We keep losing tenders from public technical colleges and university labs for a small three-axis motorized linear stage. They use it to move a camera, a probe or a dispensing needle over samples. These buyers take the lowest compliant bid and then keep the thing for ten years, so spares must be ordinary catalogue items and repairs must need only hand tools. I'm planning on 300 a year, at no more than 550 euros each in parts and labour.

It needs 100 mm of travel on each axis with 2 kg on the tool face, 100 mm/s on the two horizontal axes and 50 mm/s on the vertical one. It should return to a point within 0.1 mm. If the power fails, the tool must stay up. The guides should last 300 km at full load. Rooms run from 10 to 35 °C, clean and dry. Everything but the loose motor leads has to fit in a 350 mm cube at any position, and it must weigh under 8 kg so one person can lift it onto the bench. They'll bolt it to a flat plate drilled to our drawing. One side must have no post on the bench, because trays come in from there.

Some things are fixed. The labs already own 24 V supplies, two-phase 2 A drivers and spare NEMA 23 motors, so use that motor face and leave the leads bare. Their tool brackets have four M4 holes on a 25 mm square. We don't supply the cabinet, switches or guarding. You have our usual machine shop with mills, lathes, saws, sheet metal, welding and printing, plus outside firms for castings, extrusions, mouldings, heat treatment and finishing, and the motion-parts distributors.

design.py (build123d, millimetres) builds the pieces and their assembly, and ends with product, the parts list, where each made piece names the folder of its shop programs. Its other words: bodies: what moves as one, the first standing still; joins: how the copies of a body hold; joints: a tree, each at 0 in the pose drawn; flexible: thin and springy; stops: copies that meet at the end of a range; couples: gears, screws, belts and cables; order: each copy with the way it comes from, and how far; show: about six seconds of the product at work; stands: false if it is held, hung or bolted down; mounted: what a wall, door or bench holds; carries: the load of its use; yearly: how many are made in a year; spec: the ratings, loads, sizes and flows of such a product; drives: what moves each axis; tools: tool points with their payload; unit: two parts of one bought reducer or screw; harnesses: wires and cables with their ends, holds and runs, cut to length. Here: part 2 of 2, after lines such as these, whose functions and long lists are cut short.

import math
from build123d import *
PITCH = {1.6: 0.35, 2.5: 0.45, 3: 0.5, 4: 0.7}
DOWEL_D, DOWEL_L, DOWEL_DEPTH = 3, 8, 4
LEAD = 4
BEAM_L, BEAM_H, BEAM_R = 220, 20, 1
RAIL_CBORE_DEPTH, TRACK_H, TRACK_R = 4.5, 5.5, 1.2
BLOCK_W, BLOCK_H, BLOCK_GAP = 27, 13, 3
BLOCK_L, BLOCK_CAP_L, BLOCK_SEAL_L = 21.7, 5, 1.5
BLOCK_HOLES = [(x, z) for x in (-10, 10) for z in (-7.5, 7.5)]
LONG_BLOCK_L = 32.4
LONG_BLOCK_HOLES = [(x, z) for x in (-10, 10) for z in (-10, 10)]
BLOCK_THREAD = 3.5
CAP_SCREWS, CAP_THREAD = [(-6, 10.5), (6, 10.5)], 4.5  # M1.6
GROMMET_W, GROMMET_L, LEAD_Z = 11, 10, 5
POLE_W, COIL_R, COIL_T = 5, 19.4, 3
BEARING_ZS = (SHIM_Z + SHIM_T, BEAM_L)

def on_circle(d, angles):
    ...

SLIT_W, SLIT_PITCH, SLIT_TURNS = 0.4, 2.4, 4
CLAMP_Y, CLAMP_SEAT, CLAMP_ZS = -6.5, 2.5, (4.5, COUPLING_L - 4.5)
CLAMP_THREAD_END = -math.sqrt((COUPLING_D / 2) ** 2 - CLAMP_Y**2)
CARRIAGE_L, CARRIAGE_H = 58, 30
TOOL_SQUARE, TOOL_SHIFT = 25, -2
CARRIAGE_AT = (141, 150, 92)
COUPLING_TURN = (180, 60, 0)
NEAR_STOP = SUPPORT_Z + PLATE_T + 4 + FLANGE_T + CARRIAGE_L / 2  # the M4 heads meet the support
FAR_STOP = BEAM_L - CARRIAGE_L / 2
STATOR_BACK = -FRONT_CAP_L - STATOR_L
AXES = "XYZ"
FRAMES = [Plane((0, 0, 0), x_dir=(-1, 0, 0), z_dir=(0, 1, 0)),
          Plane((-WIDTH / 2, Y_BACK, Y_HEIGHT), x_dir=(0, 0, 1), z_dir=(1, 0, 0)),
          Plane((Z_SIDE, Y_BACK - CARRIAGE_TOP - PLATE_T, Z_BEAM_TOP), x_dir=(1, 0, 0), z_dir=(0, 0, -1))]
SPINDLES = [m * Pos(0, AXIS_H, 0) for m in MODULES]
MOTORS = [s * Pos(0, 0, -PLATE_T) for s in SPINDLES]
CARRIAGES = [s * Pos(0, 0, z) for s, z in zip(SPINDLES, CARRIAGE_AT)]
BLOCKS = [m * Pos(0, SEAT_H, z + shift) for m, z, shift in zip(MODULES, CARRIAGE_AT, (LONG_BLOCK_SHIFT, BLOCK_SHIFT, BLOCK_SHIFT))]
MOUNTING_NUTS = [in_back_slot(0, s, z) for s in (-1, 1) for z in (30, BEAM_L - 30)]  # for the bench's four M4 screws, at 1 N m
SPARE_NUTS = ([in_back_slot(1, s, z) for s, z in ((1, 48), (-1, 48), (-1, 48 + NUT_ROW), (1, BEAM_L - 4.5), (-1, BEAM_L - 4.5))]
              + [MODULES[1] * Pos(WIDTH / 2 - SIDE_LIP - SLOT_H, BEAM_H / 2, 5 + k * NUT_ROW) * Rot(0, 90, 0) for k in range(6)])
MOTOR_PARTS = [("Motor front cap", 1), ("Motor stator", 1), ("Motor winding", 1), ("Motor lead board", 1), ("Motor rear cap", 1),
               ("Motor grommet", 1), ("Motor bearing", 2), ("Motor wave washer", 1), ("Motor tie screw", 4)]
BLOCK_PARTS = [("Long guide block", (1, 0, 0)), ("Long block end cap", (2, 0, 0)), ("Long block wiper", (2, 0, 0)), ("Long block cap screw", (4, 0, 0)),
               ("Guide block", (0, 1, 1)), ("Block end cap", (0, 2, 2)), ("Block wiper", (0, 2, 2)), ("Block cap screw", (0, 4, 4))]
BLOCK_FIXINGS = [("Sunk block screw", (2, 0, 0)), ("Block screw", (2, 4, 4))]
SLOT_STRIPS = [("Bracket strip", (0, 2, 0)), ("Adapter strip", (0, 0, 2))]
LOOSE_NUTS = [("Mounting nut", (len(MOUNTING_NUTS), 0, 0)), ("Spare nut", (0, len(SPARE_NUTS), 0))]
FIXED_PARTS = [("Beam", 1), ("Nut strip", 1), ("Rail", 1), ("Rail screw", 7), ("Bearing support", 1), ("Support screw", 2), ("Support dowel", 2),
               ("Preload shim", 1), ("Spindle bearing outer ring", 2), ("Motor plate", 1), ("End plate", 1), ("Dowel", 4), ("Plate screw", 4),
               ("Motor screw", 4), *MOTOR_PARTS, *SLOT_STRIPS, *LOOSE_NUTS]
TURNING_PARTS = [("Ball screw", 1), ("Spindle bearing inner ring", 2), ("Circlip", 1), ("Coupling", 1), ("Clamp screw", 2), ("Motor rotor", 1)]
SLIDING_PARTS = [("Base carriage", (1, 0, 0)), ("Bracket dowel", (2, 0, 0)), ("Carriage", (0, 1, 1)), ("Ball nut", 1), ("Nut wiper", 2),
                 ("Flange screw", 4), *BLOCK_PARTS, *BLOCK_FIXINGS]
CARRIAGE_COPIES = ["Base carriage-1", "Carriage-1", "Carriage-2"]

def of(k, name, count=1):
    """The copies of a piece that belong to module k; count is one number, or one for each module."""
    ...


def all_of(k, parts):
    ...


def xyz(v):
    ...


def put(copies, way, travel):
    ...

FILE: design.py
def module_steps(k):
    """How module k is built on the bench."""
    # The dowels put both bearings and the motor on one line, parallel to the rail. The flange screws are left slack until the end plate is on,
    # and are then tightened by a ball-end driver with the carriage run up to it, where the nut has centred itself on the screw
    up, far, a = FRAMES[k].y_dir, FRAMES[k].z_dir, AXES[k]
    clamp_side = FRAMES[k].x_dir.rotate(Axis((0, 0, 0), far), COUPLING_TURN[k])
    dowels, plate_screws = of(k, "Dowel", 4), of(k, "Plate screw", 4)
    near_bearing, far_bearing = map(list, zip(of(k, "Spindle bearing outer ring", 2), of(k, "Spindle bearing inner ring", 2)))
    nuts = zip(all_of(k, LOOSE_NUTS), (MOUNTING_NUTS, SPARE_NUTS, [])[k])
    return [
        {"put": of(k, "Beam")},
        put(of(k, "Nut strip"), far, BEAM_L),
        *[put([name], -far, BEAM_L + 10) for name, place in sorted(nuts, key=lambda n: -n[1].position.dot(far))],
        *[put([name], -far, BEAM_L + 10) for name in all_of(k, SLOT_STRIPS)],
        put(of(k, "Rail"), up, 20),
        put(of(k, "Rail screw", 7), up, 20),
        {"group": f"{a} support", "steps": [{"put": of(k, "Bearing support")}, put(of(k, "Support dowel", 2), -up, 10)]},
        put([f"@{a} support"], up, 20),
        put(of(k, "Support screw", 2), up, 50),
        put(of(k, "Preload shim"), far, 20),
        {"group": f"{a} carriage", "steps": [
            {"put": [CARRIAGE_COPIES[k]]},
            *[put([name], up, 10) for name in of(k, "Bracket dowel", (2, 0, 0))],
            put(all_of(k, BLOCK_PARTS), -up, 20),
            put(all_of(k, BLOCK_FIXINGS), up, 40),
            put(of(k, "Ball screw") + of(k, "Ball nut") + of(k, "Nut wiper", 2), -far, BEAM_L + 20),
            put(of(k, "Flange screw", 4), -far, 25),
            put(near_bearing, -far, 30),
            put(far_bearing, far, 15),
            put(of(k, "Circlip"), far, 10)]},
        put([f"@{a} carriage"], far, BEAM_L),
        {"group": f"{a} end plate", "steps": [{"put": of(k, "End plate")}, put(dowels[2:], -far, 10)]},
        put([f"@{a} end plate"], far, 20),
        put(plate_screws[2:], far, 25),
        put(of(k, "Coupling"), -far, 35),
        {"group": f"{a} motor plate", "steps": [{"put": of(k, "Motor plate")}, put(dowels[:2], far, 10)]},
        put([f"@{a} motor plate"], -far, 20),
        put(plate_screws[:2], -far, 25),
        put(all_of(k, MOTOR_PARTS) + of(k, "Motor rotor"), -far, 30),
        put(of(k, "Motor screw", 4), -far, 70),
        put(of(k, "Clamp screw", 2), clamp_side, 40),
    ]


def leads(k):
    """A motor's four flying leads, wound up in a loose hank."""
    start = (MOTORS[k] * Pos(0, -COIL_R - COIL_T, STATOR_BACK - LEAD_Z)).position
    way_in, hank, (long, wide), turns, way_out = HANKS[k]
    coil = [hank.from_local_coords((long * x, wide * y, HANK_PITCH * i / 12)) for i, (x, y) in enumerate(on_circle(1, range(0, int(360 * turns) + 1, 30)))]
    curve = Edge.make_spline([*map(Vector, way_in), *coil, *map(Vector, way_out)])
    *path, tip = [curve @ (i / 48) for i in range(49)]
    pins = {str(i + 1): xyz(start + FRAMES[k].x_dir * x + FRAMES[k].z_dir * z) for i, (x, z) in enumerate(on_circle(2.3, range(45, 360, 90)))}
    phases = (("A+", "black"), ("A-", "green"), ("B+", "red"), ("B-", "blue"))
    return {"name": f"{AXES[k]} motor leads",
            "ends": {"motor": {"on": f"Motor lead board-{k + 1}", "by": "lead", "at": xyz(start), "out": xyz(-FRAMES[k].y_dir), "pins": pins},
                     "driver": {"by": "open", "body": CARRIERS[k], "at": xyz(tip), "out": xyz((path[-1] - tip).normalized())}},
            "runs": [{"via": ["motor", LEAD_LENGTH, *map(xyz, path), "driver"], "dressed": True}],
            "wires": [[f"{AXES[k]}_{net}", f"motor.{i + 1}", f"driver.{i + 1}", f"AWG22 {colour}", 2] for i, (net, colour) in enumerate(phases)]}


def made(folder, material="aluminium 6061-T6", finish="black anodised"):
    return {"folder": folder, "material": material, "finish": finish}


def part_of(unit, material, finish, grams):
    return {"bought": unit, "material": material, "finish": finish, "grams": grams}


def guide_block(unit, names, length, holes, grams):
    """The four pieces of a guide block: steel body, end cap, wiper and cap screw."""
    threads = [{"male": False, "d": 3, "pitch": PITCH[3], "from": [x, BLOCK_H, z], "to": [x, BLOCK_H - BLOCK_THREAD, z]} for x, z in holes]
    threads += [{"male": False, "d": 1.6, "pitch": PITCH[1.6], "from": [x, y, s * length / 2], "to": [x, y, s * (length / 2 - CAP_THREAD)]}
                for s in (-1, 1) for x, y in CAP_SCREWS]
    shank = {"male": True, "d": 1.6, "pitch": PITCH[1.6], "from": [0, 0, 0], "to": [0, 0, -10]}
    return dict(zip(names, ({**part_of(unit, "steel", "steel", grams), "threads": threads},
                            part_of(unit, "acetal (POM)", "#149678 plastic", 1.5),
                            part_of(unit, "rubber NBR", "#d23228 plastic", 0.5),
                            {**part_of(unit, "steel", "blackened steel", 0.2), "threads": [shank]})))


RATED_THRUST, PEAK_THRUST = 280, 700
TOOL_POINT = xyz((CARRIAGES[2] * Pos(0, CARRIAGE_H / 2, TOOL_SHIFT)).position)
CARRIERS = ["base", "X slide", "Y slide"]
STEPPER = "NEMA 23 hybrid stepper motor 57 x 56, 1.8 deg, 2 A, 0.95 N m, 24 V drive, four leads"
BALL_SCREW = "ball screw SFU1204 C7, nut 22 x 35 with flange 40 x 8, ends machined to drawing"
SPINDLE_BEARING = "angular contact ball bearing 708AC-2Z, 8 x 22 x 7"
COUPLING = "helical beam coupling D20 L25, clamp hubs, bores 6.35 and 8, 1 N m, 0.15 mm offset"
# Each hank: the way to it, its plane, its length and width, its turns, and the way on to the bare ends
LEAD_LENGTH, HANK_PITCH = 400, 4.5
HANKS = [([(0, -57.5, 3), (-20, -44, 3), (-31, -52, 3), (-25, -66, 4), (-8, -68, 8)],
          Plane((9, -82, 12), x_dir=(0, 1, 0), z_dir=(0, 0, -1)), (32, 40), 2, [(28, -58, 3), (35, -35, 3), (36, -8, 3)]),
         ([(-77.5, 156, 86), (-88, 169, 58), (-94, 171, 30), (-104, 170, 17)],
          Plane((-128, 166, 18), x_dir=(0.3, 0, -1), z_dir=(0, 1, 0)), (20, 42), 2.25, [(-143, 180, 28), (-126, 180, 42), (-108, 180, 50)]),
         ([(128.5, 90, 289.5), (152, 95, 291), (160, 96, 283), (153, 97, 274), (140, 97, 273)],
          Plane((122, 97, 289), x_dir=(0, 0, -1), z_dir=(0, 1, 0)), (30, 30), 3, [(110, 114, 275), (100, 116, 278)])]

# The stage is open and unguarded: the machine that it is built into must keep fingers from the carriages.
product = {
    "name": "Three-axis motorized linear stage",
    "yearly": 300,
    "pieces": {
        "Beam": made("beam", "aluminium 6063-T6", "anodised aluminium"),
        "Nut strip": made("nut_strip", "steel C45", "zinc steel"),
        "Motor plate": made("motor_plate"),
        "End plate": made("end_plate"),
        "Bearing support": made("bearing_support"),
        "Base carriage": made("base_carriage"),
        "Carriage": made("carriage"),
        "Angle bracket": made("angle_bracket"),
        "Adapter plate": made("adapter_plate"),
        "Bracket strip": made("bracket_strip", "steel C45", "zinc steel"),
        "Adapter strip": made("adapter_strip", "steel C45", "zinc steel"),
        "Coupling": {**part_of(COUPLING, "aluminium", "aluminium", 16),
                     "threads": [{"male": False, "d": 2.5, "pitch": PITCH[2.5], "from": [-SLIT_W / 2, CLAMP_Y, z], "to": xyz((CLAMP_THREAD_END, CLAMP_Y, z))}
                                 for z in CLAMP_ZS]},
        "Ball screw": part_of(BALL_SCREW, "steel", "polished steel", 155),
        "Ball nut": part_of(BALL_SCREW, "steel", "steel", 110),
        "Nut wiper": part_of(BALL_SCREW, "acetal (POM)", "white plastic", 0.3),
        "Rail": part_of("linear guide rail MGN12 x 170", "steel", "steel", 110),
        **guide_block("linear guide block MGN12H", [name for name, _ in BLOCK_PARTS[:4]], LONG_BLOCK_L, LONG_BLOCK_HOLES, 49),
        **guide_block("linear guide block MGN12C", [name for name, _ in BLOCK_PARTS[4:]], BLOCK_L, BLOCK_HOLES, 30),
        "Motor front cap": part_of(STEPPER, "aluminium", "aluminium", 57),
        "Motor stator": part_of(STEPPER, "steel", "black paint", 275),
        "Motor winding": part_of(STEPPER, "copper", "copper", 50),
        "Motor lead board": part_of(STEPPER, "FR4", "green plastic", 0.5),
        "Motor rear cap": part_of(STEPPER, "aluminium", "aluminium", 50),
        "Motor grommet": part_of(STEPPER, "rubber", "black rubber", 1),
        "Motor rotor": part_of(STEPPER, "steel", "steel", 210),
        "Motor bearing": part_of(STEPPER, "steel", "steel", 12),
        "Motor wave washer": part_of(STEPPER, "spring steel", "blackened steel", 0.5),
        "Motor tie screw": part_of(STEPPER, "steel", "zinc steel", 3),
        "Spindle bearing outer ring": part_of(SPINDLE_BEARING, "steel", "steel", 8.5),
        "Spindle bearing inner ring": part_of(SPINDLE_BEARING, "steel", "steel", 3.5),
        "Preload shim": part_of("shim ring DIN 988 16 x 22 x 0.3, picked or stacked from 0.1 to 0.5", "steel", "steel", 0.4),
        "Circlip": {**part_of("circlip DIN 471 8 x 0.8", "spring steel", "blackened steel", 0.2), "flexible": True},
        **{name: {"bought": f"ISO2338 {DOWEL_D}x{DOWEL_L}"} for name in ("Dowel", "Support dowel", "Bracket dowel")},
        **{name: {"bought": size, "finish": "stainless steel"} for name, size in {
            "Rail screw": "ISO4762 M3x10", "Block screw": "ISO4762 M3x25", "Sunk block screw": "ISO7380 M3x6", "Flange screw": "ISO4762 M4x16",
            "Support screw": "ISO4762 M4x12", "Plate screw": "ISO4762 M4x16", "Motor screw": "ISO4762 M4x12",
            "Carriage screw": "ISO4762 M4x10", "Slot screw": "ISO4762 M4x8", "Adapter screw": "ISO4762 M4x10",
            "Clamp screw": "ISO4762 M2.5x12"}.items()},
        "Mounting nut": {"bought": "ISO4032 M4", "finish": "stainless steel"},
        "Spare nut": {"bought": "ISO4032 M4", "finish": "stainless steel"},
    },
    "bodies": {
        "base": all_of(0, FIXED_PARTS),
        "X slide": all_of(0, SLIDING_PARTS + [("Angle bracket", 1), ("Carriage screw", 4), ("Slot screw", 4)]) + all_of(1, FIXED_PARTS),
        "Y slide": all_of(1, SLIDING_PARTS + [("Carriage screw", 4)]) + ["Adapter plate-1"] + of(0, "Adapter screw", 4) + all_of(2, FIXED_PARTS),
        "Z slide": all_of(2, SLIDING_PARTS),
        **{f"{a} spindle": all_of(k, TURNING_PARTS) for k, a in enumerate(AXES)},
    },
    "joins": [[d, "Base carriage-1", "press"] for d in of(0, "Bracket dowel", 2)] + [join for k in range(3) for join in (
        *[[d, f"Motor plate-{k + 1}", "press"] for d in of(k, "Dowel", 4)[:2]],
        *[[d, f"End plate-{k + 1}", "press"] for d in of(k, "Dowel", 4)[2:]],
        *[[d, f"Bearing support-{k + 1}", "press"] for d in of(k, "Support dowel", 2)],
        *[[ring, f"Ball screw-{k + 1}", "press"] for ring in of(k, "Spindle bearing inner ring", 2)],
        *[[wiper, f"Ball nut-{k + 1}", "press"] for wiper in of(k, "Nut wiper", 2)],
        [f"Circlip-{k + 1}", f"Ball screw-{k + 1}", "snap"],
        [f"Coupling-{k + 1}", f"Ball screw-{k + 1}", "clamp"],
        [f"Coupling-{k + 1}", f"Motor rotor-{k + 1}", "clamp"])],
    # Ranges run from stop to stop, 106 mm; the controller keeps to the middle 100
    "joints": [joint for k, a in enumerate(AXES) for joint in (
        {"name": a, "type": "slide", "on": CARRIERS[k], "moves": f"{a} slide", "at": xyz((BLOCKS[k] * Pos(0, TRACK_H, 0)).position),
         "axis": xyz(FRAMES[k].z_dir), "range": [NEAR_STOP - CARRIAGE_AT[k], FAR_STOP - CARRIAGE_AT[k]]},
        {"name": f"{a} screw", "type": "hinge", "on": CARRIERS[k], "moves": f"{a} spindle",
         "at": xyz((SPINDLES[k] * Pos(0, 0, BEARING_ZS[0])).position), "axis": xyz(FRAMES[k].z_dir)})],
    "stops": [stop for k, a in enumerate(AXES) for stop in (
        {"joint": a, "at": NEAR_STOP - CARRIAGE_AT[k], "between": [of(k, "Flange screw", 4)[0], f"Bearing support-{k + 1}"]},
        {"joint": a, "at": FAR_STOP - CARRIAGE_AT[k], "between": [CARRIAGE_COPIES[k], f"End plate-{k + 1}"]})],
    "couples": [{"follows": f"{a} screw", "drive": a, "ratio": -360 / LEAD, "between": [f"Ball screw-{k + 1}", f"Ball nut-{k + 1}"], "unit": True}
                for k, a in enumerate(AXES)],
    # Thrust along each screw at 90 % efficiency, from an estimated 0.2 N m at full speed and 0.5 N m at low speed.
    # Without power the motor's detent (35 N mm) holds the loaded Z (13 N mm).
    "drives": [{"joint": a, "by": [f"Motor stator-{k + 1}", f"Motor rotor-{k + 1}"], "rated": RATED_THRUST, "peak": PEAK_THRUST, "speed": (100, 100, 50)[k], "brake": False}
               for k, a in enumerate(AXES)],
    # With this payload at full reach the X block bears 7.3 N m of roll and 4.2 N m of pitch: a static safety of 3.2, and 700 km over the stroke.
    "tools": [{"on": CARRIAGE_COPIES[2], "at": TOOL_POINT, "payload_kg": 2}],
    # Electrics: the stage is sold with bare leads. The user's cabinet needs a fused 24 V, 6.5 A safety low-voltage supply, a latching
    # stop button that cuts it, and three step-and-direction drivers at 2 A a phase. Each driver feeds one motor through its four
    # AWG22 leads (black and green: phase A; red and blue: phase B). There are no brakes, encoders, switches or fans.
    "harnesses": [leads(k) for k in range(3)],
    "order": [
        *module_steps(0),
        put(["Angle bracket-1"], (0, 0, 1), 30),
        put(of(0, "Carriage screw", 4), (0, 0, 1), 60),
        {"group": "Y module", "steps": module_steps(1)},
        put(["@Y module"], (0, 0, 1), 70),
        put(of(0, "Slot screw", 4), (0, 1, 0), 30),
        put(["Adapter plate-1"], (0, -1, 0), 30),
        put(of(1, "Carriage screw", 4), (0, -1, 0), 30),
        {"group": "Z module", "steps": module_steps(2)},
        put(["@Z module"], (0, -1, 0), 40),
        put(of(0, "Adapter screw", 4), (0, 1, 0), 80),
    ],
    "show": [{"move": {"X": -45, "Y": -55}, "seconds": 1}, {"move": {"Z": 85}, "seconds": 1.7},
             {"move": {"X": 45, "Y": 35}, "seconds": 1.2}, {"move": {"Y": -30}, "seconds": 0.7},
             {"move": {"X": 0, "Y": 0, "Z": 0}, "seconds": 1.7}],
    "carries": [{"on": [CARRIAGE_COPIES[2]], "newtons": 20}],
    "stands": False,  # its centre of mass lies beside the X beam, which must be bolted down
    "mounted": ["Beam-1"],
    "spec": {"grams": 6500, "volts": 24,
             "mates": [[CARRIAGE_COPIES[2], f"holes {TOOL_SQUARE}"], *[[f"Motor plate-{k + 1}", "NEMA 23"] for k in range(3)]],
             # A stall of each drive with its carriage blocked on the screw's line, as at a stop; then the tool running into the work at each
             # drive's running thrust. The frame bears that, but the guide blocks reach their static rating at 70 N sideways or 175 N of pressing
             # at the tool: the stage carries a camera, probe or needle, and only the controller's travel limits keep it from such a crash.
             "loads": [*[{"on": CARRIAGE_COPIES[k], "newtons": PEAK_THRUST, "way": xyz(FRAMES[k].z_dir), "at": xyz(CARRIAGES[k].position)} for k in range(3)],
                       *[{"on": CARRIAGE_COPIES[2], "newtons": RATED_THRUST, "way": xyz(-FRAMES[k].z_dir), "at": TOOL_POINT} for k in range(3)]]},
}
